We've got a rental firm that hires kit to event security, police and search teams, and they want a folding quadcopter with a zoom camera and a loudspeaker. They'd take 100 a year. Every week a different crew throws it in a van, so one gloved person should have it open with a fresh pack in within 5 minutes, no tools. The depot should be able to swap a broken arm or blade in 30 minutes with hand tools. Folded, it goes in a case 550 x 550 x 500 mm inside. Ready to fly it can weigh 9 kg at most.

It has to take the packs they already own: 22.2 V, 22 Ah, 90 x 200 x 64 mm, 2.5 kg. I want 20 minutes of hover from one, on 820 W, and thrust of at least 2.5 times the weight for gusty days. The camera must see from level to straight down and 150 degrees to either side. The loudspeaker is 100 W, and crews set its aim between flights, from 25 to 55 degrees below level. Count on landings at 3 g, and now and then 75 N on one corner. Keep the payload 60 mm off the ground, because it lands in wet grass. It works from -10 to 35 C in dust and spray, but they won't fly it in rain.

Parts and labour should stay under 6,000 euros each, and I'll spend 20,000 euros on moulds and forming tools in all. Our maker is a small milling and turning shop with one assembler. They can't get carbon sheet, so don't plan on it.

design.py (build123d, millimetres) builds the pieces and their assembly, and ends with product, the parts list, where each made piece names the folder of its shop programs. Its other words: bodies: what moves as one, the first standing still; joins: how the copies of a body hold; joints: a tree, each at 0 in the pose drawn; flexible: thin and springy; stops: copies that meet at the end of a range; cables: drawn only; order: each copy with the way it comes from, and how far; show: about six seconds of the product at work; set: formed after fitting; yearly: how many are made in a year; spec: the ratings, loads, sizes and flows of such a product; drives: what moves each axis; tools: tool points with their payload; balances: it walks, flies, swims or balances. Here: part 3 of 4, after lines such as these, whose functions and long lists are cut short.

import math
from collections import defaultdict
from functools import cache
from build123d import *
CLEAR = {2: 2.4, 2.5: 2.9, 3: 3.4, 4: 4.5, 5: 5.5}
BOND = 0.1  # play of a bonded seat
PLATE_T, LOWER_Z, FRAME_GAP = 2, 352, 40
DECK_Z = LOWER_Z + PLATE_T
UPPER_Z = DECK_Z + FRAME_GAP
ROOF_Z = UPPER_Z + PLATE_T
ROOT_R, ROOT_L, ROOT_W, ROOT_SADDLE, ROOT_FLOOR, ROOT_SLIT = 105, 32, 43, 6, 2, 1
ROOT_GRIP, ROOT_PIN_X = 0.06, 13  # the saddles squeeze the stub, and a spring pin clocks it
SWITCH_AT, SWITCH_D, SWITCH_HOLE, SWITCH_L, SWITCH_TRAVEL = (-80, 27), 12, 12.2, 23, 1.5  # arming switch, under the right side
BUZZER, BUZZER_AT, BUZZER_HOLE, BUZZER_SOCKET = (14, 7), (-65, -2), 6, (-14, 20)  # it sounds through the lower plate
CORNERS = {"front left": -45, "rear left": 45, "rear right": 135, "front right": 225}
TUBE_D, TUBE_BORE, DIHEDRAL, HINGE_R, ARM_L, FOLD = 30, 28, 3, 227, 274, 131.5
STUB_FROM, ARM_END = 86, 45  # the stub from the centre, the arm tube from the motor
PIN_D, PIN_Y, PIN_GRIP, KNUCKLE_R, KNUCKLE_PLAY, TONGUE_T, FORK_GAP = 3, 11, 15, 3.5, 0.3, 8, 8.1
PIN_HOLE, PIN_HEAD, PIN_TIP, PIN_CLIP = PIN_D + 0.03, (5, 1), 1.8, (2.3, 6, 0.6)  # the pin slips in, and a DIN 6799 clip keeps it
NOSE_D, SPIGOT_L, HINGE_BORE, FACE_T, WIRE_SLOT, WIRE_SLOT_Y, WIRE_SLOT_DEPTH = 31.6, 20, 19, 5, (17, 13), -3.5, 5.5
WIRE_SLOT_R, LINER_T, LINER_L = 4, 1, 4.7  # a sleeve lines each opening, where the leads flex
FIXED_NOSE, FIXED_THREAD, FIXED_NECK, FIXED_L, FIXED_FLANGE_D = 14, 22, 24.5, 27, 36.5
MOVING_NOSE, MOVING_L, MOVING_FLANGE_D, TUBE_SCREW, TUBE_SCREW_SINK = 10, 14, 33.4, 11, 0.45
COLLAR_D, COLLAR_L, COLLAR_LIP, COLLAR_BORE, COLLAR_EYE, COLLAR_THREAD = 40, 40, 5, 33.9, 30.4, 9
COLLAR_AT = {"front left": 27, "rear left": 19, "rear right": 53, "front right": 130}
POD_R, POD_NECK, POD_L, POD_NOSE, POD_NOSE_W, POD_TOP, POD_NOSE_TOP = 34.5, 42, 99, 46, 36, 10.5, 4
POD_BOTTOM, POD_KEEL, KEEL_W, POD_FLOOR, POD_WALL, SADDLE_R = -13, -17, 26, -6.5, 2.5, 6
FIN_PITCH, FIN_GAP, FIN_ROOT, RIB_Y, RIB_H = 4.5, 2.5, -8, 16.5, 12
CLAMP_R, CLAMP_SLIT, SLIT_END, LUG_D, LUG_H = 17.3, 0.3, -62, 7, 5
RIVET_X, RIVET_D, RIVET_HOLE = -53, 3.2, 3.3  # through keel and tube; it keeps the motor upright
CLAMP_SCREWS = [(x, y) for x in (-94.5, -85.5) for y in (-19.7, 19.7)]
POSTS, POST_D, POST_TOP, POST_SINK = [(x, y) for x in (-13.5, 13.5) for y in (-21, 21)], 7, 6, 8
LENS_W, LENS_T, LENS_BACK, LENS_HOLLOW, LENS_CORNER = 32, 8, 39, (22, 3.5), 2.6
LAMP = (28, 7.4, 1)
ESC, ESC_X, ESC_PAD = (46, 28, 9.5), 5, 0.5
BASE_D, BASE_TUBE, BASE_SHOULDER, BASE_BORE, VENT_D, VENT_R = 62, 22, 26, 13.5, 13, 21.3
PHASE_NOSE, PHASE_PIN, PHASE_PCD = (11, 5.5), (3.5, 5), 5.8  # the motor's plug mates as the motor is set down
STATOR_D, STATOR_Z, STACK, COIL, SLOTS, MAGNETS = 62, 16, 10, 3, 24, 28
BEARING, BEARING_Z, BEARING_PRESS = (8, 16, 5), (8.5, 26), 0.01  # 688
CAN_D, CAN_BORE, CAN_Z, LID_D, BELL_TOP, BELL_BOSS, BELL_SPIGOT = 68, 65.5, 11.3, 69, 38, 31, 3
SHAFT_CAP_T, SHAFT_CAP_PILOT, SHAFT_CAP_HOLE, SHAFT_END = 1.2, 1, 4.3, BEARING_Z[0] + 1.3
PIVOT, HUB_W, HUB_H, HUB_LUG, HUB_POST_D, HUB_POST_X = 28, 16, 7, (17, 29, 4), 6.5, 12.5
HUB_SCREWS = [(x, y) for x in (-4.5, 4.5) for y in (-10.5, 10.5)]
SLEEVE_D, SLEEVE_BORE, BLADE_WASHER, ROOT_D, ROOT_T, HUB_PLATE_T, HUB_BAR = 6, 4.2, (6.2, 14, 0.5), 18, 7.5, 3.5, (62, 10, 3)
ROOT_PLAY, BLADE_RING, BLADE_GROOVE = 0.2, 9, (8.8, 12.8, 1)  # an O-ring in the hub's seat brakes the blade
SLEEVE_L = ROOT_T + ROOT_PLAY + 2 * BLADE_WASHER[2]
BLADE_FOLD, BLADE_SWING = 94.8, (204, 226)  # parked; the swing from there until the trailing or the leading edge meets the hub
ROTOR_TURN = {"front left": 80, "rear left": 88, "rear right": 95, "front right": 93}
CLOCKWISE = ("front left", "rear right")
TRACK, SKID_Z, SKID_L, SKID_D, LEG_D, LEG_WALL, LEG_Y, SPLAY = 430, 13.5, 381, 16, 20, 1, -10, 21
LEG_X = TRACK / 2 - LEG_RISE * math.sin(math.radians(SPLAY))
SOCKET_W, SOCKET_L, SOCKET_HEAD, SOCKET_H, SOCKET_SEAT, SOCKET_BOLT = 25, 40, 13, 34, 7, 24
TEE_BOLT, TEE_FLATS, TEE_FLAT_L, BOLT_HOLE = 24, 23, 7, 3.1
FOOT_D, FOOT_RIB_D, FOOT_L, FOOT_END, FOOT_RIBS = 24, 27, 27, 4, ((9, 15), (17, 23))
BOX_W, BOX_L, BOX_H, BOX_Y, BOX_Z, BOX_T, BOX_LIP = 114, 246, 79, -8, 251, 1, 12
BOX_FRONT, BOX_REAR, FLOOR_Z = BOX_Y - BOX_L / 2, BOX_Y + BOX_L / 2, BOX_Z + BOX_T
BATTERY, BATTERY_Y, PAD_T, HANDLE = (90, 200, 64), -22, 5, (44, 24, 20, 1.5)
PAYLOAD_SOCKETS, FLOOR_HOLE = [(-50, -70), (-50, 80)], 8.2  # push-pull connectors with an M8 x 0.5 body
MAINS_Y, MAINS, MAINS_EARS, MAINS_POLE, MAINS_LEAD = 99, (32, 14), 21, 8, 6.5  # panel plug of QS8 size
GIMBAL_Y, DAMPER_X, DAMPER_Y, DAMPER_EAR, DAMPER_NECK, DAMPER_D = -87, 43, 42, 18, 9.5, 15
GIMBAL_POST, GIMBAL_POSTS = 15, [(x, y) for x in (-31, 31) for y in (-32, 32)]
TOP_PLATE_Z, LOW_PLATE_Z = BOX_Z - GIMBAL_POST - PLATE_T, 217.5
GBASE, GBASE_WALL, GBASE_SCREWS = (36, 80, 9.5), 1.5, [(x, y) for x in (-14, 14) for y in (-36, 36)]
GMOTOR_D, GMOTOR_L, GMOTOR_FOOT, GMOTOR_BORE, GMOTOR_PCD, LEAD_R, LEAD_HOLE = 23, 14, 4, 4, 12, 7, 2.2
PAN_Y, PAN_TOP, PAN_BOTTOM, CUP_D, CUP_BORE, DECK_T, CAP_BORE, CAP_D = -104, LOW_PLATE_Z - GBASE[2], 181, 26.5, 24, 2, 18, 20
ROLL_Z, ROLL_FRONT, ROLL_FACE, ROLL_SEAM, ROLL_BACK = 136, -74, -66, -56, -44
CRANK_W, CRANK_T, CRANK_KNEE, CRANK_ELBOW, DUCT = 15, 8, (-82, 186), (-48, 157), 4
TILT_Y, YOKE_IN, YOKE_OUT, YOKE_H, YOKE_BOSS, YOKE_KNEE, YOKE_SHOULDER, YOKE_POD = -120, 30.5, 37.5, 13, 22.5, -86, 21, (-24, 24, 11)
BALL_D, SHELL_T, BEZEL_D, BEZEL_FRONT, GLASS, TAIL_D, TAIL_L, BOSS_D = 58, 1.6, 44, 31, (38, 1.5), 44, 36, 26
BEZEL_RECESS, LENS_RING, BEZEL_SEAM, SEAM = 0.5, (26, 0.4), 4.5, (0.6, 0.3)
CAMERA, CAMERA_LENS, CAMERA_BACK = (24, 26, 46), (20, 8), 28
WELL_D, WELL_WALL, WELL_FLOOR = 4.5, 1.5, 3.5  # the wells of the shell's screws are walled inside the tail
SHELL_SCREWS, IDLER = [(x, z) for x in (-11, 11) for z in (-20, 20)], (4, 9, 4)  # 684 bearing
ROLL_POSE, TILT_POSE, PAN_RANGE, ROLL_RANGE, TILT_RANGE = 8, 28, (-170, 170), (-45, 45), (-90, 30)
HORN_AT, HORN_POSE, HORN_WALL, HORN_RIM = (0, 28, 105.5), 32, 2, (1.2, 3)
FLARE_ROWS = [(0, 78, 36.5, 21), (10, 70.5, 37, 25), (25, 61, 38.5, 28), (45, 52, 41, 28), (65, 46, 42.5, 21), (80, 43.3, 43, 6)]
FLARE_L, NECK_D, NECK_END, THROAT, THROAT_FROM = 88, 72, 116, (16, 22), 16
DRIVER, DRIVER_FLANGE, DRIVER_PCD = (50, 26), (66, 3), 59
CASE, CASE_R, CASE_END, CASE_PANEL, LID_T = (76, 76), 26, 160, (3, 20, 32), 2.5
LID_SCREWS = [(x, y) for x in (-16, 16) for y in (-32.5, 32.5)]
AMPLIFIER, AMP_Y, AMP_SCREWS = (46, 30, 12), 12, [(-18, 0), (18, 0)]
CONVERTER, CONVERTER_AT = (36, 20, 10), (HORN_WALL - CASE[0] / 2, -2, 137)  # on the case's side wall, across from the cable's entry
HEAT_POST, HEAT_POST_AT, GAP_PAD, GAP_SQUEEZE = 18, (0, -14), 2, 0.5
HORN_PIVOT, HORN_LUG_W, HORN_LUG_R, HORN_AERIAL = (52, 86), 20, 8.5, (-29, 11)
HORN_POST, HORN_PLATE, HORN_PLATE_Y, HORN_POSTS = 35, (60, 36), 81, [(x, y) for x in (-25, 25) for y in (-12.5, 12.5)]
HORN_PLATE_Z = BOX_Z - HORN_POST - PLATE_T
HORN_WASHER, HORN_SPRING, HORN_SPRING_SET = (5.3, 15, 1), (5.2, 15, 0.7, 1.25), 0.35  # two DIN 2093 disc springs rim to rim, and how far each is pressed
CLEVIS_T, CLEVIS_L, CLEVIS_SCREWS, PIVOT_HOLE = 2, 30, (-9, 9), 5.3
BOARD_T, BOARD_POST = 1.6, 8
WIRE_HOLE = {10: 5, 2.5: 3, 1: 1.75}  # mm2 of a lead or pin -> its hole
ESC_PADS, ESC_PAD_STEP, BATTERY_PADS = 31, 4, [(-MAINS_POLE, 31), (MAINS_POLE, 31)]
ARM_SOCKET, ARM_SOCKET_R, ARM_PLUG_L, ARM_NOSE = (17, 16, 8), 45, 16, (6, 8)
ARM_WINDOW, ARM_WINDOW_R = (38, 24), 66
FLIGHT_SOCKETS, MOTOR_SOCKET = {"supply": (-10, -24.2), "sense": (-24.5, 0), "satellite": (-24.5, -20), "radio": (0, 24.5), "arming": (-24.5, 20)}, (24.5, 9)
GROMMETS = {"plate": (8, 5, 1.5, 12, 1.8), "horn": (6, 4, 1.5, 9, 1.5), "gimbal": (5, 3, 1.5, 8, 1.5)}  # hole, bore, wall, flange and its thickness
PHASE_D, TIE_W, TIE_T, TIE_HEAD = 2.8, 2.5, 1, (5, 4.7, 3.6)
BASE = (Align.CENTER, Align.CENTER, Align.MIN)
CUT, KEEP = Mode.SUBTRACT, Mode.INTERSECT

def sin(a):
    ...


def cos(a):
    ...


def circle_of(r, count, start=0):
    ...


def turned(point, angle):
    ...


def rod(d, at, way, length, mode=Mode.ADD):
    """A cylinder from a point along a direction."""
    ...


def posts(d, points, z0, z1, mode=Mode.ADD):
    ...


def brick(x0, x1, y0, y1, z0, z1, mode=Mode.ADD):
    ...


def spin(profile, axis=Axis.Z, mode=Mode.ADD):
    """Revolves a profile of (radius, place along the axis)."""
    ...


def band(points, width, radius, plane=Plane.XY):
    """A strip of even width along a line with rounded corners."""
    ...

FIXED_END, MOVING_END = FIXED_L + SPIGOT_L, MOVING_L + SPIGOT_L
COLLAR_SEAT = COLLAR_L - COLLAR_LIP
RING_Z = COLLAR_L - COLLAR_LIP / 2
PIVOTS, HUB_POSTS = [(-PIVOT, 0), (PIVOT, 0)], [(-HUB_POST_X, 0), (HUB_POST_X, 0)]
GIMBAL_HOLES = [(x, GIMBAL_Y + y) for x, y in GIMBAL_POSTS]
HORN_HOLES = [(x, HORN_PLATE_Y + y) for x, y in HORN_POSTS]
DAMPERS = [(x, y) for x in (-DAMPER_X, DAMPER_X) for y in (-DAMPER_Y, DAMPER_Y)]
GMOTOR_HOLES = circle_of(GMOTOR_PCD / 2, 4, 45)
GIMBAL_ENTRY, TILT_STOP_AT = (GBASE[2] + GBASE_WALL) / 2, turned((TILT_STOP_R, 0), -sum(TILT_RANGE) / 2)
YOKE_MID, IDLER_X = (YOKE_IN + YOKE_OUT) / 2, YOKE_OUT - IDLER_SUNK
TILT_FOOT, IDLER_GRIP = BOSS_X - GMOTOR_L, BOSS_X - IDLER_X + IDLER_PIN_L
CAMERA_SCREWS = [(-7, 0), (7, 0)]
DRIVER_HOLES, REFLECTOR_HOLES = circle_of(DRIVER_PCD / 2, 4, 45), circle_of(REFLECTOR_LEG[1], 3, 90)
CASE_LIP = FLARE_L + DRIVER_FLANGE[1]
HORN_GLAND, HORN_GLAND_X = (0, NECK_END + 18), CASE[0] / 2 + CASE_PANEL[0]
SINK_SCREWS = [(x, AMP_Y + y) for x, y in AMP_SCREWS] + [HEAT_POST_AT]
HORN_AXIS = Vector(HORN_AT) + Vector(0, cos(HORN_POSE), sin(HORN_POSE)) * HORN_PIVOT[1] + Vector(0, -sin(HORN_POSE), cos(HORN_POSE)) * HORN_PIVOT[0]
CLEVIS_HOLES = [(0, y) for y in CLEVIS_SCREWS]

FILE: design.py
def make_unit(w, l, h, r=2):
    """A cased electronic unit, a pad or the battery, standing on z = 0."""
    with BuildPart() as unit:
        with BuildSketch():
            RectangleRounded(w, l, r)
        extrude(amount=h)
    return unit.part


def make_battery():
    """With the webbing handle by which it is drawn out."""
    (w, l, h, t), end = HANDLE, BATTERY[1] / 2
    with BuildPart() as battery:
        add(make_unit(*BATTERY, 5))
        extrude(band([(-w / 2, end - 1), (-w / 2, end + l), (w / 2, end + l), (w / 2, end - 1)], t, 10, Plane.XY.offset(h / 2)), h, dir=(0, 0, 1))
    return battery.part


PHASE_PINS = circle_of(PHASE_PCD / 2, 3, 180)


def make_speed_controller():
    floor = POST_TOP - PHASE_NOSE[1] - POD_FLOOR - ESC_PAD - 0.5
    with BuildPart() as controller:
        add(make_unit(*ESC))
        posts(PHASE_NOSE[0] + 0.3, [(VENT_R - ESC_X, 0)], floor, ESC[2], CUT)
        posts(PHASE_PIN[0], [(VENT_R - ESC_X + x, y) for x, y in PHASE_PINS], floor - PHASE_PIN[1], floor, CUT)
    return controller.part

def make_phase_plug():
    """Sits in one of the base's vents, whose underside lies on z = 0."""
    with BuildPart() as plug:
        posts(PHASE_PIN[0], PHASE_PINS, -PHASE_NOSE[1] - PHASE_PIN[1], 0)
        chamfer(plug.edges().group_by(Axis.Z)[0], 0.8)
        posts(PHASE_NOSE[0], [(0, 0)], -PHASE_NOSE[1], 0)
        posts(VENT_D - BOND, [(0, 0)], 0, POD_TOP - POST_TOP)
    return plug.part


def arm_noses(spare, mode):
    """One pole is round and one square, so that the pair can't be turned over."""
    d, length = ARM_NOSE[0] + spare, ARM_NOSE[1]
    rod(d, (0, -ESC_PAD_STEP, ARM_SOCKET[2] / 2), (-1, 0, 0), length, mode)
    with Locations((-length / 2, ESC_PAD_STEP, ARM_SOCKET[2] / 2)):
        Box(length, d, d, mode=mode)


def make_arm_socket():
    """Lies on the board with its mouth on x = 0."""
    l, w, h = ARM_SOCKET
    with BuildPart() as socket:
        brick(-l, 0, -w / 2, w / 2, 0, h)
        arm_noses(0, CUT)
        posts(WIRE_HOLE[2.5] - 0.2, [(ESC_PADS - ARM_SOCKET_R, s * ESC_PAD_STEP) for s in (1, -1)], -BOARD_T - 1, 0)
    return socket.part


def make_arm_plug():
    """Two single poles, dovetailed together once each has passed the hinge."""
    _, w, h = ARM_SOCKET
    with BuildPart() as plug:
        brick(0, ARM_PLUG_L, -w / 2, w / 2, 0.2, h - 0.2)
        arm_noses(0.04, Mode.ADD)
    return plug.part


def make_switch_body():
    """Its head seats on z = 0, with a light ring round the button."""
    r = SWITCH_D / 2
    with BuildPart() as body:
        spin([(0, -2.6), (4.6, -2.6), (4.6, 1.5), (5, 1.5), (5, 1.2), (5.6, 1.2), (5.6, 1.5), (6.2, 1.5), (7, 0.7), (7, 0), (r, 0), (r, -12), (r - 1, -12), (r - 1, 5 - SWITCH_L), (0, 5 - SWITCH_L)])
        with Locations((0, 0, -SWITCH_L)), PolarLocations(2.5, 4):
            Box(0.5, 2.2, 5, align=BASE)
    return body.part


def make_switch_button():
    with BuildPart() as button:
        spin([(0, -1), (4.5, -1), (4.5, 1.8, 0.25), (0, 1.8)])
    return button.part


def make_buzzer():
    """Its port opens toward -z."""
    with BuildPart() as buzzer:
        posts(BUZZER[0], [(0, 0)], 0, BUZZER[1])
        posts(BUZZER_HOLE / 2, [(0, 0)], 0, BUZZER[1] / 2, CUT)
    return buzzer.part


def make_battery_socket():  # with its flange on z = 0
    with BuildPart() as socket:
        add(make_unit(2 * MAINS_EARS + 8, MAINS[1] + 3, 3, 4))
        with Locations((0, 0, -14)):
            add(make_unit(*MAINS, 14))
        with Locations((0, 0, -14)):
            add(make_unit(MAINS[0] - 2, MAINS[1] - 2, 11), mode=CUT)
        posts(8, [(-MAINS_POLE, 0), (MAINS_POLE, 0)], 3, 7)
        posts(3, [(-MAINS_EARS, 0), (MAINS_EARS, 0)], 0, 3, CUT)
    return socket.part


def make_battery_plug():
    with BuildPart() as plug:
        with Locations((0, 0, -14)):
            add(make_unit(MAINS[0] - 1.96, MAINS[1] - 1.96, 11))
        with Locations((0, 0, -28)):
            add(make_unit(*MAINS, 14))
    return plug.part


def make_panel_socket(d, flange, bore, length):
    """A threaded jack with its flange on z = 0 and its thread toward -z."""
    with BuildPart() as socket:
        spin([(0, 6), (2, 6), (2, 2), (flange / 2, 2), (flange / 2, 0), (d / 2, 0), (d / 2, -length), (bore / 2, -length), (bore / 2, 3 - length), (0, 3 - length)])
    return socket.part


def make_panel_nut(d, flats):
    with BuildPart() as nut:
        with BuildSketch():
            RegularPolygon(flats / 2, 6, major_radius=False)
            Circle(d / 2, mode=CUT)
        extrude(amount=2)
    return nut.part


def make_payload_plug():  # push-pull connector
    with BuildPart() as plug:
        spin([(0, 3), (3, 3), (3, 0), (4.5, 0), (4.5, -8), (2.5, -12), (0, -12)])
    return plug.part


def make_antenna(stem, length, d):
    """A hinged rod antenna: it screws onto an SMA jack along z and is folded toward +x."""
    with BuildPart() as antenna:
        spin([(0, 4), (3.175, 4), (3.175, 0), (4.6, 0), (4.6, 0.6 * stem), (3, 0.75 * stem), (3, stem), (0, stem)])
        spin([(0, -4), (d / 2, -4, 1), (d / 2, length, d / 2 - 0.3), (0, length)], Axis((0, 0, stem), (1, 0, 0)))
    return antenna.part


def make_gimbal_stator():
    """The foot of a hollow-shaft gimbal motor, with its winding, bearings and encoder."""
    with BuildPart() as foot:
        spin([(GMOTOR_BORE / 2 + 0.6, 0), (GMOTOR_D / 2, 0), (GMOTOR_D / 2, GMOTOR_FOOT), (9.5, GMOTOR_FOOT), (9.5, GMOTOR_L - 4), (GMOTOR_BORE / 2 + 0.6, GMOTOR_L - 4)])
        posts(2, GMOTOR_HOLES, 0, 4, CUT)
    return foot.part


def make_gimbal_rotor():
    with BuildPart() as bell:
        spin([(GMOTOR_BORE / 2, 0.5), (GMOTOR_BORE / 2 + 0.57, 0.5), (GMOTOR_BORE / 2 + 0.57, GMOTOR_L - 3.9), (9.8, GMOTOR_L - 3.9), (9.8, GMOTOR_FOOT + 0.3),
              (GMOTOR_D / 2, GMOTOR_FOOT + 0.3), (GMOTOR_D / 2, GMOTOR_L), (GMOTOR_BORE / 2, GMOTOR_L)])
        posts(2, GMOTOR_HOLES, GMOTOR_L - 3.6, GMOTOR_L, CUT)
    return bell.part


def make_camera_module():
    w, h, l = CAMERA
    with BuildPart() as module:
        brick(-w / 2, w / 2, CAMERA_BACK - l, CAMERA_BACK, -h / 2, h / 2)
        r, front = CAMERA_LENS[0] / 2, CAMERA_BACK - l - CAMERA_LENS[1]
        spin([(0, front + CAMERA_LENS[1]), (r, front + CAMERA_LENS[1]), (r, front - 2), (r - 2, front - 2), (r - 2.5, front - 1), (r - 4, front - 1), (r - 4.5, front), (0, front - 1.5)], Axis.Y)
        for x, z in CAMERA_SCREWS:
            rod(2, (x, CAMERA_BACK, z), (0, -1, 0), 4, CUT)
    return module.part


def make_glass():
    with BuildPart() as glass:
        posts(GLASS[0], [(0, 0)], 0, GLASS[1])
    return glass.part


def make_driver():
    with BuildPart() as driver:
        spin([(THROAT[0] / 2, 0), (DRIVER_FLANGE[0] / 2, 0), (DRIVER_FLANGE[0] / 2, DRIVER_FLANGE[1]), (DRIVER[0] / 2, DRIVER_FLANGE[1]), (DRIVER[0] / 2, DRIVER[1], 2),
              (0, DRIVER[1]), (0, 10), (THROAT[0] / 2, 10)])
        posts(CLEAR[3], DRIVER_HOLES, 0, DRIVER_FLANGE[1], CUT)
    return driver.part


def make_amplifier():
    """Its aluminium base lies on z = 0."""
    with BuildPart() as amplifier:
        add(make_unit(*AMPLIFIER))
        posts(3, AMP_SCREWS, 0, 5, CUT)
    return amplifier.part


def make_gap_pad():
    with BuildPart() as pad:
        posts(HEAT_POST, [(0, 0)], 0, GAP_PAD)
    return pad.part


# ---------------------------------------------------------------- where every copy stands, and the order in which it goes in

PLACES, BODIES = defaultdict(list), defaultdict(list, frame=[])
JOINS, JOINTS, STOPS, DRIVES, CABLES = [], [], [], [], []
HOME, FLIP = Location(), Rot(180, 0, 0)
UP, DOWN, X, Y = Vector(0, 0, 1), Vector(0, 0, -1), Vector(1, 0, 0), Vector(0, 1, 0)


def put(piece, at, body="frame"):
    PLACES[piece].append(at)
    BODIES[body].append(f"{piece}-{len(PLACES[piece])}")
    return BODIES[body][-1]


def point(at, *p):
    return [round(v, 3) for v in (at * Pos(*p)).position]


def way(at, v):
    return [round(c, 6) for c in (at * Pos(Vector(v).normalized())).position - at.position]


def facing(at, p, v):
    """The place at p whose z points along v."""
    return at * Plane(p, z_dir=v).location


def step(copies, v=None, travel=30, at=HOME):
    copies = [copies] if isinstance(copies, str) else list(copies)
    return {"put": copies} if v is None else {"put": copies, "from": way(at, v), "travel": travel}


def group(name, steps):
    return {"group": name, "steps": steps}


def fit(piece, points, v, travel=15, at=HOME, body="frame"):
    """Screws, nuts or spacers that stand on these points and come from v."""
    return step([put(piece, facing(at, p, v), body) for p in points], v, travel, at)


def level(points, z):
    return [(x, y, z) for x, y, *_ in points]


def join(kind, a, *others):
    JOINS.extend([a, b, kind] for b in others)


def hinge(name, on, at, p, axis, **more):
    JOINTS.append({"name": name, "type": "hinge", "on": on, "moves": name, "at": point(at, *p), "axis": way(at, axis), **more})


def cable(d, colour, *runs):
    """Each run: a body, a place, then points with their directions."""
    CABLES.append({"d": d, "finish": f"{colour} rubber", "through": [[body, point(at, *p), way(at, v)] for body, at, *marks in runs for p, v in marks]})


def wall_grommet(place, owner, at, body="frame"):
    """A grommet on the outer face of its wall, and inside it the tie that takes the cable's pull."""
    grommet, (_, _, wall, _, flange) = put(f"{place.title()} grommet", at, body), GROMMETS[place]
    join("snap", owner, grommet)
    steps = [step(grommet, UP, wall + 2 * flange, at)]
    if place != "plate":
        steps.append({"put": [put(f"{place.title()} cable tie", at * Pos(0, 0, -wall - flange - TIE_HEAD[1] / 2) * Rot(0, 0, -30) * Rot(90, 0, 0), body)], "in_place": "tied"})
    return steps


def lay_arm(corner):
    """A stub with its half of the hinge, and the folding arm with pod, motor and propeller."""
    arm, collar, rotor = (f"{corner} {part}" for part in ("arm", "collar", "rotor"))
    diagonal = Rot(0, 0, CORNERS[corner])
    root = diagonal * Pos(ROOT_R, 0, DECK_Z + FRAME_GAP / 2)
    stub = root * Rot(0, -DIHEDRAL, 0) * Pos(HINGE_R - ROOT_R, 0, 0)
    out = stub * Pos(0, PIN_Y, 0) * Rot(0, 0, FOLD) * Pos(0, -PIN_Y, 0)
    pod = out * Pos(ARM_L, 0, 0)
    spun = pod * Rot(0, 0, ROTOR_TURN[corner])
    sunk = TUBE_D / 2 - TUBE_SCREW_SINK

    stub_tube, fork = put("Stub tube", stub * Pos(STUB_FROM - HINGE_R, 0, 0)), put("Hinge fork", stub)
    saddles = [put("Root clamp", root * turn * Pos(0, 0, -FRAME_GAP / 2)) for turn in (HOME, Rot(0, 180, 0))]
    grommet = put("Grommet", facing(stub, (STUB_FROM - HINGE_R, 0, 0), X))
    liners = put("Hinge liner", stub * Pos(-FACE_T, 0, 0)), put("Hinge liner", out * Pos(FACE_T - LINER_L, 0, 0), arm)
    join("glue", fork, stub_tube, liners[0])
    join("press", stub_tube, grommet)
    key = put("Spring pin", root * Pos(ROOT_PIN_X, 0, -FRAME_GAP / 2) * FLIP)
    join("press", key, saddles[0], stub_tube)
    # Four through bolts draw the two saddles onto the stub; no join names this split clamp
    stub_steps = [group(f"{corner} stub", [step(stub_tube), step(grommet, -X, 10, stub), step(fork, X, 30, stub), step(liners[0], X, 10, stub),
                                            fit("Flush screw M3x6", [(-FIXED_L - TUBE_SCREW, 0, sunk)], UP, 10, stub), step(saddles[0], DOWN), step(key, DOWN, 15)]),
                  step(f"@{corner} stub", UP), step(saddles[1], UP)]

    base, stator = put("Motor base", pod, arm), put("Stator", pod, arm)
    bell, shaft, magnets = put("Bell", spun, rotor), put("Motor shaft", spun, rotor), put("Magnet ring", spun, rotor)
    bearings = [[put("Motor bearing outer ring", pod * Pos(0, 0, z), arm), put("Motor bearing inner ring", spun * Pos(0, 0, z), rotor)] for z in BEARING_Z]
    phases = put("Phase plug", pod * Pos(VENT_R, 0, POST_TOP), arm)  # soldered to the stator's leads before the two go in
    join("glue", base, stator, phases)
    join("press", base, *(b[0] for b in bearings))
    join("press", shaft, bell)
    join("glue", bell, magnets)
    motor = group(f"{corner} motor", [
        step(base), step(bearings[0], DOWN, 15, pod), fit("Bearing spacer", [(0, 0, BEARING_Z[0] + BEARING[2])], UP, 25, spun, rotor), step(bearings[1], UP, 15, pod),
        step([stator, phases], UP, 40, pod),
        group(f"{corner} bell", [step(bell), step(shaft, UP, 40, pod), step(magnets, DOWN, 30, pod)]), step(f"@{corner} bell", UP, 30, pod),
        step(put("Shaft cap", spun * Pos(0, 0, BEARING_Z[0]), rotor), DOWN, 10, pod), fit("Button screw M4x8", [(0, 0, BEARING_Z[0] - SHAFT_CAP_T)], DOWN, 15, spun, rotor)])

    tube, tongue = put("Arm tube", out * Pos(MOVING_L, 0, 0), arm), put("Hinge tongue", out, arm)
    sleeve = out * Pos(COLLAR_AT[corner], 0, 0) * Rot(0, 90, 0)
    nut, ring = put("Lock collar", sleeve, collar), put("Collar O-ring", sleeve * Pos(0, 0, RING_Z), collar)
    sink, cover = put("Pod base", pod, arm), put("Pod cover", pod, arm)
    pad, esc = put("Thermal pad", pod * Pos(ESC_X, 0, POD_FLOOR), arm), put("Speed controller", pod * Pos(ESC_X, 0, POD_FLOOR + ESC_PAD), arm)
    lens = put("Lens", pod * Pos(0, 0, -LENS_T - 0.05), arm)
    lamp = put("Lamp board", pod * Pos(LENS_BACK - LAMP[2], 0, -LENS_T / 2) * Rot(0, 90, 0) * Rot(0, 0, 90), arm)
    join("glue", tongue, tube, liners[1])
    # Four screws draw cover and base onto the tube, and the rivet locks it; no join names this split clamp
    join("glue", pad, sink, esc)
    join("glue", lens, sink, lamp)  # with silicone that peels off for a repair
    pin, gap = put("Hinge pin", stub * Pos(0, PIN_Y, 0)), FOLD / 2 - 90  # the clip comes through the folded joint's gap
    clip = put("Hinge clip", stub * Pos(0, PIN_Y, -PIN_GRIP / 2 - PIN_CLIP[2] - 0.07) * Rot(0, 0, gap + 180))
    join("snap", pin, clip)
    board_top = DECK_Z + BOARD_POST + BOARD_T
    socket, plug = (put(name, diagonal * Pos(ARM_SOCKET_R, 0, board_top)) for name in ("Arm socket", "Arm plug"))
    join("solder", "Power board-1", socket)
    join("press", plug, socket)  # held by its sprung contacts
    arm_steps = [motor, group(f"{corner} lock", [step(nut), step(ring, -X, COLLAR_L + 5, out)]), group(f"{corner} boom", [
        step(tube), step(tongue, -X, 30, out), step(liners[1], -X, 10, out), fit("Flush screw M3x6", [(MOVING_L + TUBE_SCREW, 0, sunk)], UP, 10, out, arm),
        step(f"@{corner} lock", X, ARM_L - COLLAR_AT[corner], out), step(sink, DOWN, 30, pod), fit("Blind rivet", [(RIVET_X, 0, POD_KEEL)], DOWN, 15, pod, arm),
        step(pad, UP, 20, pod), step(esc, UP, 20, pod), step(lens, UP, 20, pod), step(lamp, UP, 20, pod), step(cover, UP, 30, pod), fit("Cap screw M3x12", level(CLAMP_SCREWS, LUG_H), UP, 25, pod, arm),
        step(f"@{corner} motor", UP, 20, pod), fit("Cap screw M3x18", level(POSTS, FIN_ROOT), DOWN, 25, pod, arm)]),
        step(f"@{corner} boom", (cos(75), sin(75), 0), 25, stub), step(pin, UP, 30, stub), step(clip, (cos(gap), sin(gap), 0), 12, stub),
        {"put": [plug], "path": [point(diagonal, *move) for move in ((ARM_NOSE[1] + 5, 0, 0), (0, 0, ROOF_Z + 4 - board_top), (ARM_WINDOW[0], 0, 0), (0, 0, FRAME_GAP))]}]

    # The fold, the collar and the rotor
    before = list(CORNERS)[list(CORNERS).index(corner) - 1]
    opened, spread = {f"{before} arm": -40, arm: -FOLD}, {f"{c} arm": -FOLD for c in CORNERS}
    # An arm swings once its neighbour is out of the way, or all four together; in flight the collar locks it
    hinge(arm, "frame", stub, (0, PIN_Y, 0), UP, range=[-FOLD, 0], after={f"{before} arm": -40}, holds_by="hand")
    STOPS.extend({"joint": arm, "at": at, "between": [tongue, fork]} for at in (-FOLD, 0))
    travel = [MOVING_L - COLLAR_SEAT - COLLAR_AT[corner], ARM_L - POD_L - COLLAR_L - COLLAR_AT[corner]]
    JOINTS.append({"name": collar, "type": "turn-slide", "on": arm, "moves": collar, "at": point(sleeve, 0, 0, 0), "axis": way(out, X),
                   "range": {"slide": travel, "turn": [-2520, 0]}, "after": opened, "holds_by": [ring, tube]})
    STOPS.extend({"joint": f"{collar}.slide", "at": at, "between": [nut, other]} for at, other in zip(travel, (tongue, cover)))
    hinge(rotor, arm, pod, (0, 0, BELL_TOP), UP, after=spread | {f"{corner} blade {k}": -s * BLADE_FOLD for k, s in ((1, 1), (2, -1))})
    # 0.028 N m an ampere: 30 A for good, and 60 A at the limit that each controller holds by its own shunts, where the propeller turns 5000 rpm and lifts 63 N.
    DRIVES.append({"joint": rotor, "by": [stator, magnets], "rated": 0.85, "peak": 1.68, "speed": 30000, "brake": False})

    # The propeller
    seat = spun * Pos(0, 0, BELL_TOP)
    hub = put("Hub", seat, rotor)
    lower, upper = (fit("Blade washer", level(PIVOTS, z), UP, 15, seat, rotor) for z in (HUB_H + ROOT_PLAY, HUB_H + SLEEVE_L - BLADE_WASHER[2]))
    prop = [step(hub), fit("Blade O-ring", level(PIVOTS, HUB_H + (ROOT_PLAY - BLADE_GROOVE[2]) / 2), UP, 10, seat, rotor),
            fit("Blade sleeve", level(PIVOTS, HUB_H), UP, 15, seat, rotor), lower]
    for k, side in ((1, 1), (2, -1)):
        pivot = seat * Rot(0, 0, 90 - 90 * side) * Pos(PIVOT, 0, HUB_H + ROOT_PLAY + BLADE_WASHER[2] + ROOT_T / 2)
        name = f"{corner} blade {k}"
        wing = put("Blade CW" if corner in CLOCKWISE else "Blade CCW", pivot * Rot(0, 0, side * BLADE_FOLD), name)
        hinge(name, rotor, pivot, (0, 0, 0), UP, range=sorted((0, -side * BLADE_SWING[(side > 0) == (corner in CLOCKWISE)])), after=spread, holds_by=[wing, lower["put"][2 - k]])
        prop.append(step(wing, UP, 30, seat))
    if corner not in CLOCKWISE:  # the blade that lies under the other goes on first
        prop[-2:] = prop[:-3:-1]
    top = HUB_H + SLEEVE_L + HUB_PLATE_T
    # A hub's two blades are paired by weight within 0.1 g, and each rotor is balanced with dabs of epoxy in its bell
    prop += [upper, step(put("Hub plate", seat * Pos(0, 0, HUB_H + SLEEVE_L), rotor), UP, 10, seat),
             fit("Flush screw M4x18" if corner in CLOCKWISE else "Raised screw M4x18", level(PIVOTS, top), UP, 22, seat, rotor)]
    if corner in CLOCKWISE:
        prop += [step(put("Hub bar", seat * Pos(0, 0, top), rotor), UP, 10, seat), fit("Bright button screw M3x12", level(HUB_POSTS, top + HUB_BAR[2]), UP, 20, seat, rotor)]
    prop_steps = [group(f"{corner} propeller", prop), step(f"@{corner} propeller", UP, 30, seat), fit("Cap screw M3x10", level(HUB_SCREWS, HUB_LUG[2]), UP, 30, seat, rotor)]

    # Supply and signal through stub, hinge and tube; phase and lamp leads in the pod
    mouth, (sx, sy) = STUB_FROM - HINGE_R, (math.copysign(1, v) for v in turned((1, 0), CORNERS[corner]))
    starts = [[("frame", diagonal, ((ARM_SOCKET_R + ARM_PLUG_L, y, board_top + ARM_SOCKET[2] / 2), X))] for y in (ESC_PAD_STEP, -ESC_PAD_STEP)]
    starts.append([("frame", HOME, ((sx * MOTOR_SOCKET[0], sy * MOTOR_SOCKET[1], ROOF_Z + 7), (sx, 0, 0)), ((sx * 38, sy * 21, ROOF_Z + 7), (0, sy, 0))),
                   ("frame", diagonal, ((ARM_WINDOW_R - 2, 0, UPPER_Z), (0.8, 0, -1)))])
    for start, (d, colour, y, z) in zip(starts, ((3.6, "red", 5, -3.3), (3.6, "black", -5, 0.5), (2.4, "white", 0, 3.8))):
        cable(d, colour, *start, ("frame", stub, ((mouth + 2, y * 0.7, z), X), ((-FIXED_END - 5, -2, z), X), ((-FACE_T, -2, z), X)),
              (arm, out, ((FACE_T, -2, z), X), ((MOVING_END + 5, -2, z), X)), (arm, pod, ((-ARM_END - 30, y, -1.5), X), ((ESC_X - ESC[0] / 2, y, -1.5), X)))
    for (x, y), colour in zip(PHASE_PINS, ("yellow", "blue", "orange")):
        cable(PHASE_D, colour, (arm, pod, ((VENT_R + x, y, POD_TOP), UP), ((VENT_R + x, y, STATOR_Z - COIL), UP)))
    for y, colour in ((-2, "red"), (2, "black")):
        cable(1, colour, (arm, pod, ((ESC_X + ESC[0] / 2, y, -LENS_T / 2), X), ((LENS_BACK - LAMP[2], y, -LENS_T / 2), X)))
    return stub_steps, arm_steps, prop_steps, socket


def lay_leg(side):
    top = Pos(side * LEG_X, LEG_Y, LOWER_Z) * Rot(0, 0, 90 - 90 * side) * Rot(0, -SPLAY, 0)
    low = Pos(side * TRACK / 2, LEG_Y, SKID_Z) * Rot(0, -side * SPLAY, 0)
    socket, leg = put("Leg socket", top), put("Leg", top * Pos(0, 0, -SOCKET_SEAT) * Rot(0, 90, 0))
    tee, skid = put("T-fitting", low), put("Skid", low * Rot(0, 0, 90) * Pos(-SKID_L / 2, 0, 0))
    feet = [put("Foot", facing(low, (0, s * (SKID_L / 2 + FOOT_END), 0), (0, -s, 0))) for s in (1, -1)]
    join("glue", tee, skid)
    join("press", skid, *feet)
    return step(socket, DOWN), [group(f"leg {side}", [
        step(tee), step(skid, Y, SKID_L / 2 + 20), step(feet[0], Y), step(feet[1], -Y), step(leg, UP, 35, low),
        fit("Bright button screw M3x30", [(side * TEE_FLATS / 2, 0, TEE_BOLT)], side * X, 32, low), fit("Lock nut M3", [(-side * TEE_FLATS / 2, 0, TEE_BOLT)], -side * X, 10, low)]),
        step(f"@leg {side}", DOWN, 35, top), fit("Cap screw M3x30", [(0, -side * SOCKET_W / 2, -SOCKET_BOLT)], -side * Y, 32, top),
        fit("Lock nut M3", [(0, side * SOCKET_W / 2, -SOCKET_BOLT)], side * Y, 10, top)]


def gimbal_motor(at, turn, fixed, moving):
    """at: the foot's face on the fixed link; turn: the same place on the moving link."""
    pair = [put("Gimbal motor foot", at, fixed), put("Gimbal motor bell", turn, moving)]
    foot = lambda holes, t=DECK_T: fit("Pan screw M2x5", level(holes, -t), DOWN, 12, at, fixed)
    bell = fit("Pan screw M2x5", level(GMOTOR_HOLES, GMOTOR_L + DECK_T), UP, 12, turn, moving)
    return pair, foot, bell


def lay_gimbal():
    mount, pan = Pos(0, GIMBAL_Y, 0), Pos(0, PAN_Y, 0)
    roll = Pos(0, TILT_Y, ROLL_Z) * Rot(0, ROLL_POSE, 0)
    tilt = roll * Rot(-TILT_POSE, 0, 0)
    roll_foot, tilt_foot = Pos(0, ROLL_FACE + GMOTOR_L - TILT_Y, 0) * Rot(90, 0, 0), Pos(TILT_FOOT, 0, 0) * Rot(0, 90, 0)
    pan_motor, pan_foot, pan_bell = gimbal_motor(pan * Pos(0, 0, PAN_TOP) * FLIP, pan * Pos(0, 0, PAN_TOP) * FLIP, "frame", "pan")
    roll_motor, roll_feet, roll_bell = gimbal_motor(Pos(0, TILT_Y, ROLL_Z) * roll_foot, roll * roll_foot, "pan", "roll")
    tilt_motor, tilt_feet, tilt_bell = gimbal_motor(tilt * tilt_foot, roll * tilt_foot, "tilt", "roll")
    base, crank, yoke = put("Gimbal base", mount * Pos(0, 0, PAN_TOP)), put("Pan arm", pan, "pan"), put("Yoke", roll, "roll")
    rear, front, module = (put(name, tilt, "tilt") for name in ("Camera rear shell", "Camera front shell", "Camera module"))
    glass = put("Camera glass", facing(tilt, (0, GLASS[1] + BEZEL_RECESS - BEZEL_FRONT, 0), -Y), "tilt")
    idler = [put("Idler outer ring", facing(roll, (-IDLER_X, 0, 0), X), "roll"), put("Idler inner ring", facing(tilt, (-IDLER_X, 0, 0), X), "tilt")]
    pin = put("Idler pin", facing(tilt, (-IDLER_X, 0, 0), X), "tilt")
    stop = put("Tilt stop pin", facing(roll, (-IDLER_X, *TILT_STOP_AT), X), "roll")
    board = put("Gimbal controller", mount * Pos(3.5, 14, PAN_TOP + GBASE_WALL))
    entry = wall_grommet("gimbal", base, Location(Plane((-GBASE[0] / 2, PAYLOAD_SOCKETS[0][1], PAN_TOP + GIMBAL_ENTRY), x_dir=UP, z_dir=-X)))
    join("glue", front, glass)
    join("glue", base, board)  # on foam tape
    join("press", pin, idler[1])  # flush, with the inner ring lying on the anvil; the two then slip in as one
    join("glue", rear, pin)
    join("glue", yoke, idler[0], stop)

    def cap(at, p, v, body, owner, piece="Joint cap"):
        put_in = fit(piece, [p], v, 5, at, body)
        join("glue", owner, put_in["put"][0])  # with a dab of silicone, so that it can be prised off
        return put_in

    low = mount * Pos(0, 0, LOW_PLATE_Z)
    plates = put("Damper low plate", low), put("Damper top plate", mount * Pos(0, 0, TOP_PLATE_Z))
    dampers, pins = fit("Damper", level(DAMPERS, 0), UP, 10, low), fit("Safety pin", level(DAMPERS, 0), UP, 40, low)
    for damper, safety in zip(dampers["put"], pins["put"]):
        join("snap", damper, *plates)
        join("press", damper, safety)
    steps = [group("camera", [
        step(rear), step(tilt_motor, X, 20, tilt), tilt_feet([(x, y) for x, y in GMOTOR_HOLES if y < 0]), step(module, -Y, 40, tilt),
        fit("Pan screw M2x6", [(x, CAMERA_BACK + 3, z) for x, z in CAMERA_SCREWS], Y, 15, tilt, "tilt"), step(front, -Y, 35, tilt),
        fit("Tapping screw 2.2x9.5", [(x, WELL_FLOOR, z) for x, z in SHELL_SCREWS], Y, 35, tilt, "tilt"), step(glass, -Y, 5, tilt)]),
        group("idler", [step(idler), step(pin, X, 8, roll)]),
        group("head", [step(yoke), step(roll_motor, Y, 20, roll), roll_bell, cap(roll, (0, ROLL_FRONT - TILT_Y, 0), -Y, "roll", yoke),
                       step("@camera", -Y, 60, roll), tilt_bell, step("@idler", -X, 18, roll), step(stop, -X, 15, roll),
                       cap(roll, (YOKE_OUT, 0, 0), X, "roll", yoke, "Tilt cap"), cap(roll, (-YOKE_OUT, 0, 0), -X, "roll", yoke, "Tilt cap")]),
        group("gimbal", [step(crank), step(pan_motor, UP, 20), pan_bell, cap(pan, (0, 0, PAN_BOTTOM - 0.5), DOWN, "pan", crank),
                         step("@head", -Y, 20), roll_feet(GMOTOR_HOLES), cap(HOME, (0, ROLL_BACK + 0.5, ROLL_Z), Y, "pan", crank),
                         step(base, UP, 10), pan_foot(GMOTOR_HOLES, GBASE_WALL), *entry, step(board, UP, 15), step(plates[0], UP, 10),
                         fit("Tapping screw 2.2x6.5", level(GBASE_SCREWS, PLATE_T), UP, 10, low), dampers,
                         group("gimbal mount", [step(plates[1]), fit("Spacer M3x15", level(GIMBAL_HOLES, BOX_Z - GIMBAL_POST), UP),
                                                fit("Button screw M3x8", level(GIMBAL_HOLES, TOP_PLATE_Z), DOWN)]), step("@gimbal mount", UP, 10), pins,
                         step([put("Safety nut", low * Pos(*p, 0)) for p in DAMPERS], DOWN, 10)]),
        step("@gimbal", DOWN), fit("Button screw M3x6", level(GIMBAL_HOLES, FLOOR_Z), UP)]
    hinge("pan", "frame", pan, (0, 0, PAN_TOP - GMOTOR_L / 2), UP, range=list(PAN_RANGE))
    hinge("roll", "pan", HOME, (0, ROLL_FACE + GMOTOR_L / 2, ROLL_Z), Y, range=[a - ROLL_POSE for a in ROLL_RANGE])
    hinge("tilt", "roll", roll, (0, 0, 0), -X, range=[a - TILT_POSE for a in TILT_RANGE])
    DRIVES.extend({"joint": name, "by": motor, "rated": 0.03, "peak": 0.06, "speed": 90, "brake": False}
                  for name, motor in (("pan", pan_motor), ("roll", roll_motor), ("tilt", tilt_motor)))

    # A supply bundle and a micro-coaxial one run through the three hollow shafts to the camera, where the tilt motor's leads branch off.
    # A motor's three phase wires are drawn as one lead, its encoder's wires as another
    deck, knee, front_y = PAN_TOP + GBASE_WALL, YOKE_KNEE - TILT_Y, ROLL_FRONT - TILT_Y + 4
    slope = (0, CRANK_ELBOW[0] - CRANK_KNEE[0], CRANK_ELBOW[1] - CRANK_KNEE[1])
    slant = (YOKE_MID - YOKE_SHOULDER, knee - front_y, 0)

    def to_roll(x, *end):
        on_slope = [((x, CRANK_KNEE[0] + slope[1] * u, CRANK_KNEE[1] + slope[2] * u), slope) for u in (0.08, 0.92)]
        return (("frame", HOME, ((x, GIMBAL_Y - 4, deck + 3.5), -Y), ((x, PAN_Y + 4.5, deck + 3.5), -Y), ((x, PAN_Y, deck - 1), DOWN)),
                ("pan", HOME, ((x, PAN_Y, CRANK_KNEE[1] + 5), DOWN), ((x, PAN_Y + 5, CRANK_KNEE[1]), Y), ((x, CRANK_KNEE[0] - 3, CRANK_KNEE[1]), Y), *on_slope,
                 ((x, CRANK_ELBOW[0], CRANK_ELBOW[1] - 4), DOWN), *end))

    for u, colour in ((-0.45, "grey"), (0.45, "brown")):
        x = LEAD_R + u
        on_slant = [((YOKE_SHOULDER + slant[0] * k, front_y + slant[1] * k, u), slant) for k in (0.15, 0.85)]
        cable(0.9, colour, *to_roll(u, ((u, CRANK_ELBOW[0], ROLL_Z + 4.5), DOWN), ((u, CRANK_ELBOW[0] - 4.5, ROLL_Z), -Y)),
              ("roll", roll, ((0, front_y + 4.5, u), -Y), ((4.5, front_y, u), X), ((YOKE_SHOULDER - 3, front_y, u), X), *on_slant,
               ((YOKE_MID, knee - 3, u), -Y), ((YOKE_MID, 4.5, u), -Y), ((YOKE_MID - 4.5, 0, u), -X)),
              ("tilt", tilt, ((CAMERA[0] / 2, 0, u), -X)))
        cable(0.8, colour, ("frame", HOME, ((x, GIMBAL_Y - 4, deck + 3.5), -Y), ((x, PAN_Y + 4, deck + 3.5), -Y), ((x, PAN_Y, PAN_TOP), DOWN)))
        cable(0.8, colour, *to_roll(3 * u, ((u, CRANK_ELBOW[0], ROLL_Z + LEAD_R + 3), DOWN), ((u, ROLL_FACE + GMOTOR_L, ROLL_Z + LEAD_R), (0, -1, -0.2))))
        cable(0.8, colour, ("tilt", tilt, ((CAMERA[0] / 2, LEAD_R, 6 * u), (1, 0, -2 * u)), ((TILT_FOOT - DECK_T, LEAD_R, u), X), ((TILT_FOOT, LEAD_R, u), X)))
    return steps

def lay_horn():
    at = Pos(*HORN_AT) * Rot(HORN_POSE - 90, 0, 0) * Rot(0, 0, 180)
    flare, reflector, case = (put(name, at, "horn") for name in ("Horn flare", "Reflector", "Horn case"))
    driver, lid = put("Compression driver", at * Pos(0, 0, FLARE_L), "horn"), put("Horn lid", at * Pos(0, 0, CASE_END), "horn")
    amplifier, post = put("Amplifier", at * Pos(0, AMP_Y, CASE_END) * FLIP, "horn"), put("Heat post", at * Pos(*HEAT_POST_AT, CASE_END), "horn")
    gap_pad = put("Gap pad", at * Pos(*HEAT_POST_AT, FLARE_L + DRIVER[1]), "horn")
    join("glue", driver, gap_pad)
    converter = put("Step-up converter", at * Location(Plane(CONVERTER_AT, x_dir=UP, z_dir=X)), "horn")
    join("glue", case, converter)  # on foam tape
    under = Pos(0, HORN_PLATE_Y, HORN_PLATE_Z)
    plate, clevis = put("Horn plate", under), put("Horn clevis", under)
    nuts = fit("Press nut M3", level(CLEVIS_HOLES, -CLEVIS_T), DOWN, 5, under)
    join("press", clevis, *nuts["put"])
    cheek, outside, pressed = HORN_LUG_W / 2 + CLEVIS_T, CASE_END + LID_T, HORN_SPRING[3] - HORN_SPRING_SET
    seat, entry = cheek + HORN_WASHER[2], wall_grommet("horn", case, facing(at, (HORN_GLAND_X, *HORN_GLAND), X), "horn")
    steps = [group("horn lid", [step(lid), fit("SMA jack", [(*HORN_AERIAL, CASE_END)], DOWN, 15, at, "horn"), fit("SMA nut", [(*HORN_AERIAL, outside)], UP, 10, at, "horn"),
                                step([amplifier, post], DOWN, 10, at), fit("Button screw M3x6", level(SINK_SCREWS[:-1], outside), UP, 20, at, "horn"),
                                fit("Button screw M3x8", level(SINK_SCREWS[-1:], outside), UP, 20, at, "horn")]),
             group("loudspeaker", [
                 step(flare), step(reflector, DOWN, 95, at), fit("Tapping screw 2.2x9.5", level(REFLECTOR_HOLES, FLARE_ROWS[-1][0] + 3), UP, 20, at, "horn"),
                 step(driver, UP, 10, at), step(gap_pad, UP, 10, at), step(case, UP, 35, at), fit("Tapping screw 2.9x13", level(DRIVER_HOLES, CASE_LIP + 2.5), UP, 22, at, "horn"),
                 *entry, step(converter, UP, 45, at), step("@horn lid", UP, 50, at), fit("Tapping screw 2.9x9.5", level(LID_SCREWS, outside), UP, 15, at, "horn"),
                 step(put("Horn antenna", at * Pos(*HORN_AERIAL, outside + 3) * Rot(0, 0, 180), "horn"), UP, 10, at)]),
             group("horn mount", [step(clevis), nuts, step(plate, UP, 10), fit("Button screw M3x6", level(CLEVIS_HOLES, PLATE_T), UP, 10, under),
                                  fit("Spacer M3x35", level(HORN_HOLES, BOX_Z - HORN_POST), UP), fit("Button screw M3x8", level(HORN_HOLES, HORN_PLATE_Z), DOWN)]),
             step("@horn mount", DOWN), fit("Button screw M3x6", level(HORN_HOLES, FLOOR_Z), UP), step("@loudspeaker", -Y, 30, at),
             fit("Horn washer", [HORN_AXIS + X * cheek], X, 5), fit("Button screw M5x35", [HORN_AXIS + X * seat], X, 38), fit("Horn washer", [HORN_AXIS - X * cheek], -X, 12),
             *(step(put("Disc spring", facing(HOME, HORN_AXIS - X * (seat + pressed), v)), -X, 12) for v in (X, -X)),
             fit("Lock nut M5", [HORN_AXIS - X * (seat + 2 * pressed)], -X, 12)]
    # The disc springs keep the cheeks pressed on the lug as the nylon settles, and as it shrinks in the cold
    hinge("horn", "frame", HOME, HORN_AXIS, X, range=HORN_RANGE, holds_by=[clevis, flare])
    STOPS.append({"joint": "horn", "at": HORN_RANGE[0], "between": [flare, clevis]})
    socket, board, face = PAYLOAD_SOCKETS[1], CASE_END - AMPLIFIER[2], CONVERTER_AT[0] + CONVERTER[2]
    cable(GROMMETS["horn"][1], "black", ("frame", HOME, ((*socket, BOX_Z - 19.5), DOWN), ((socket[0] - 12, socket[1] + 18, BOX_Z - 58), (-0.4, 0.7, -0.8))),
          ("horn", at, ((HORN_GLAND_X + 8, *HORN_GLAND), -X), ((HORN_GLAND_X - 9, *HORN_GLAND), -X), ((face, *HORN_GLAND), -X)))
    for x, colour in ((-3, "red"), (3, "black")):
        cable(1.8, colour, ("horn", at, ((x, AMP_Y, board), DOWN), ((x, AMP_Y, FLARE_L + DRIVER[1]), DOWN)))
        cable(1.8, colour, ("horn", at, ((face, x + 3, board - 9), X), ((face + 9, x + 3, board), UP)))
    cable(1.2, "black", ("horn", at, ((*HORN_AERIAL, CASE_END - 6), DOWN), ((*HORN_AERIAL, board), DOWN), ((-24, AMP_Y, board - 5), X), ((-19, AMP_Y, board), UP)))
    return steps
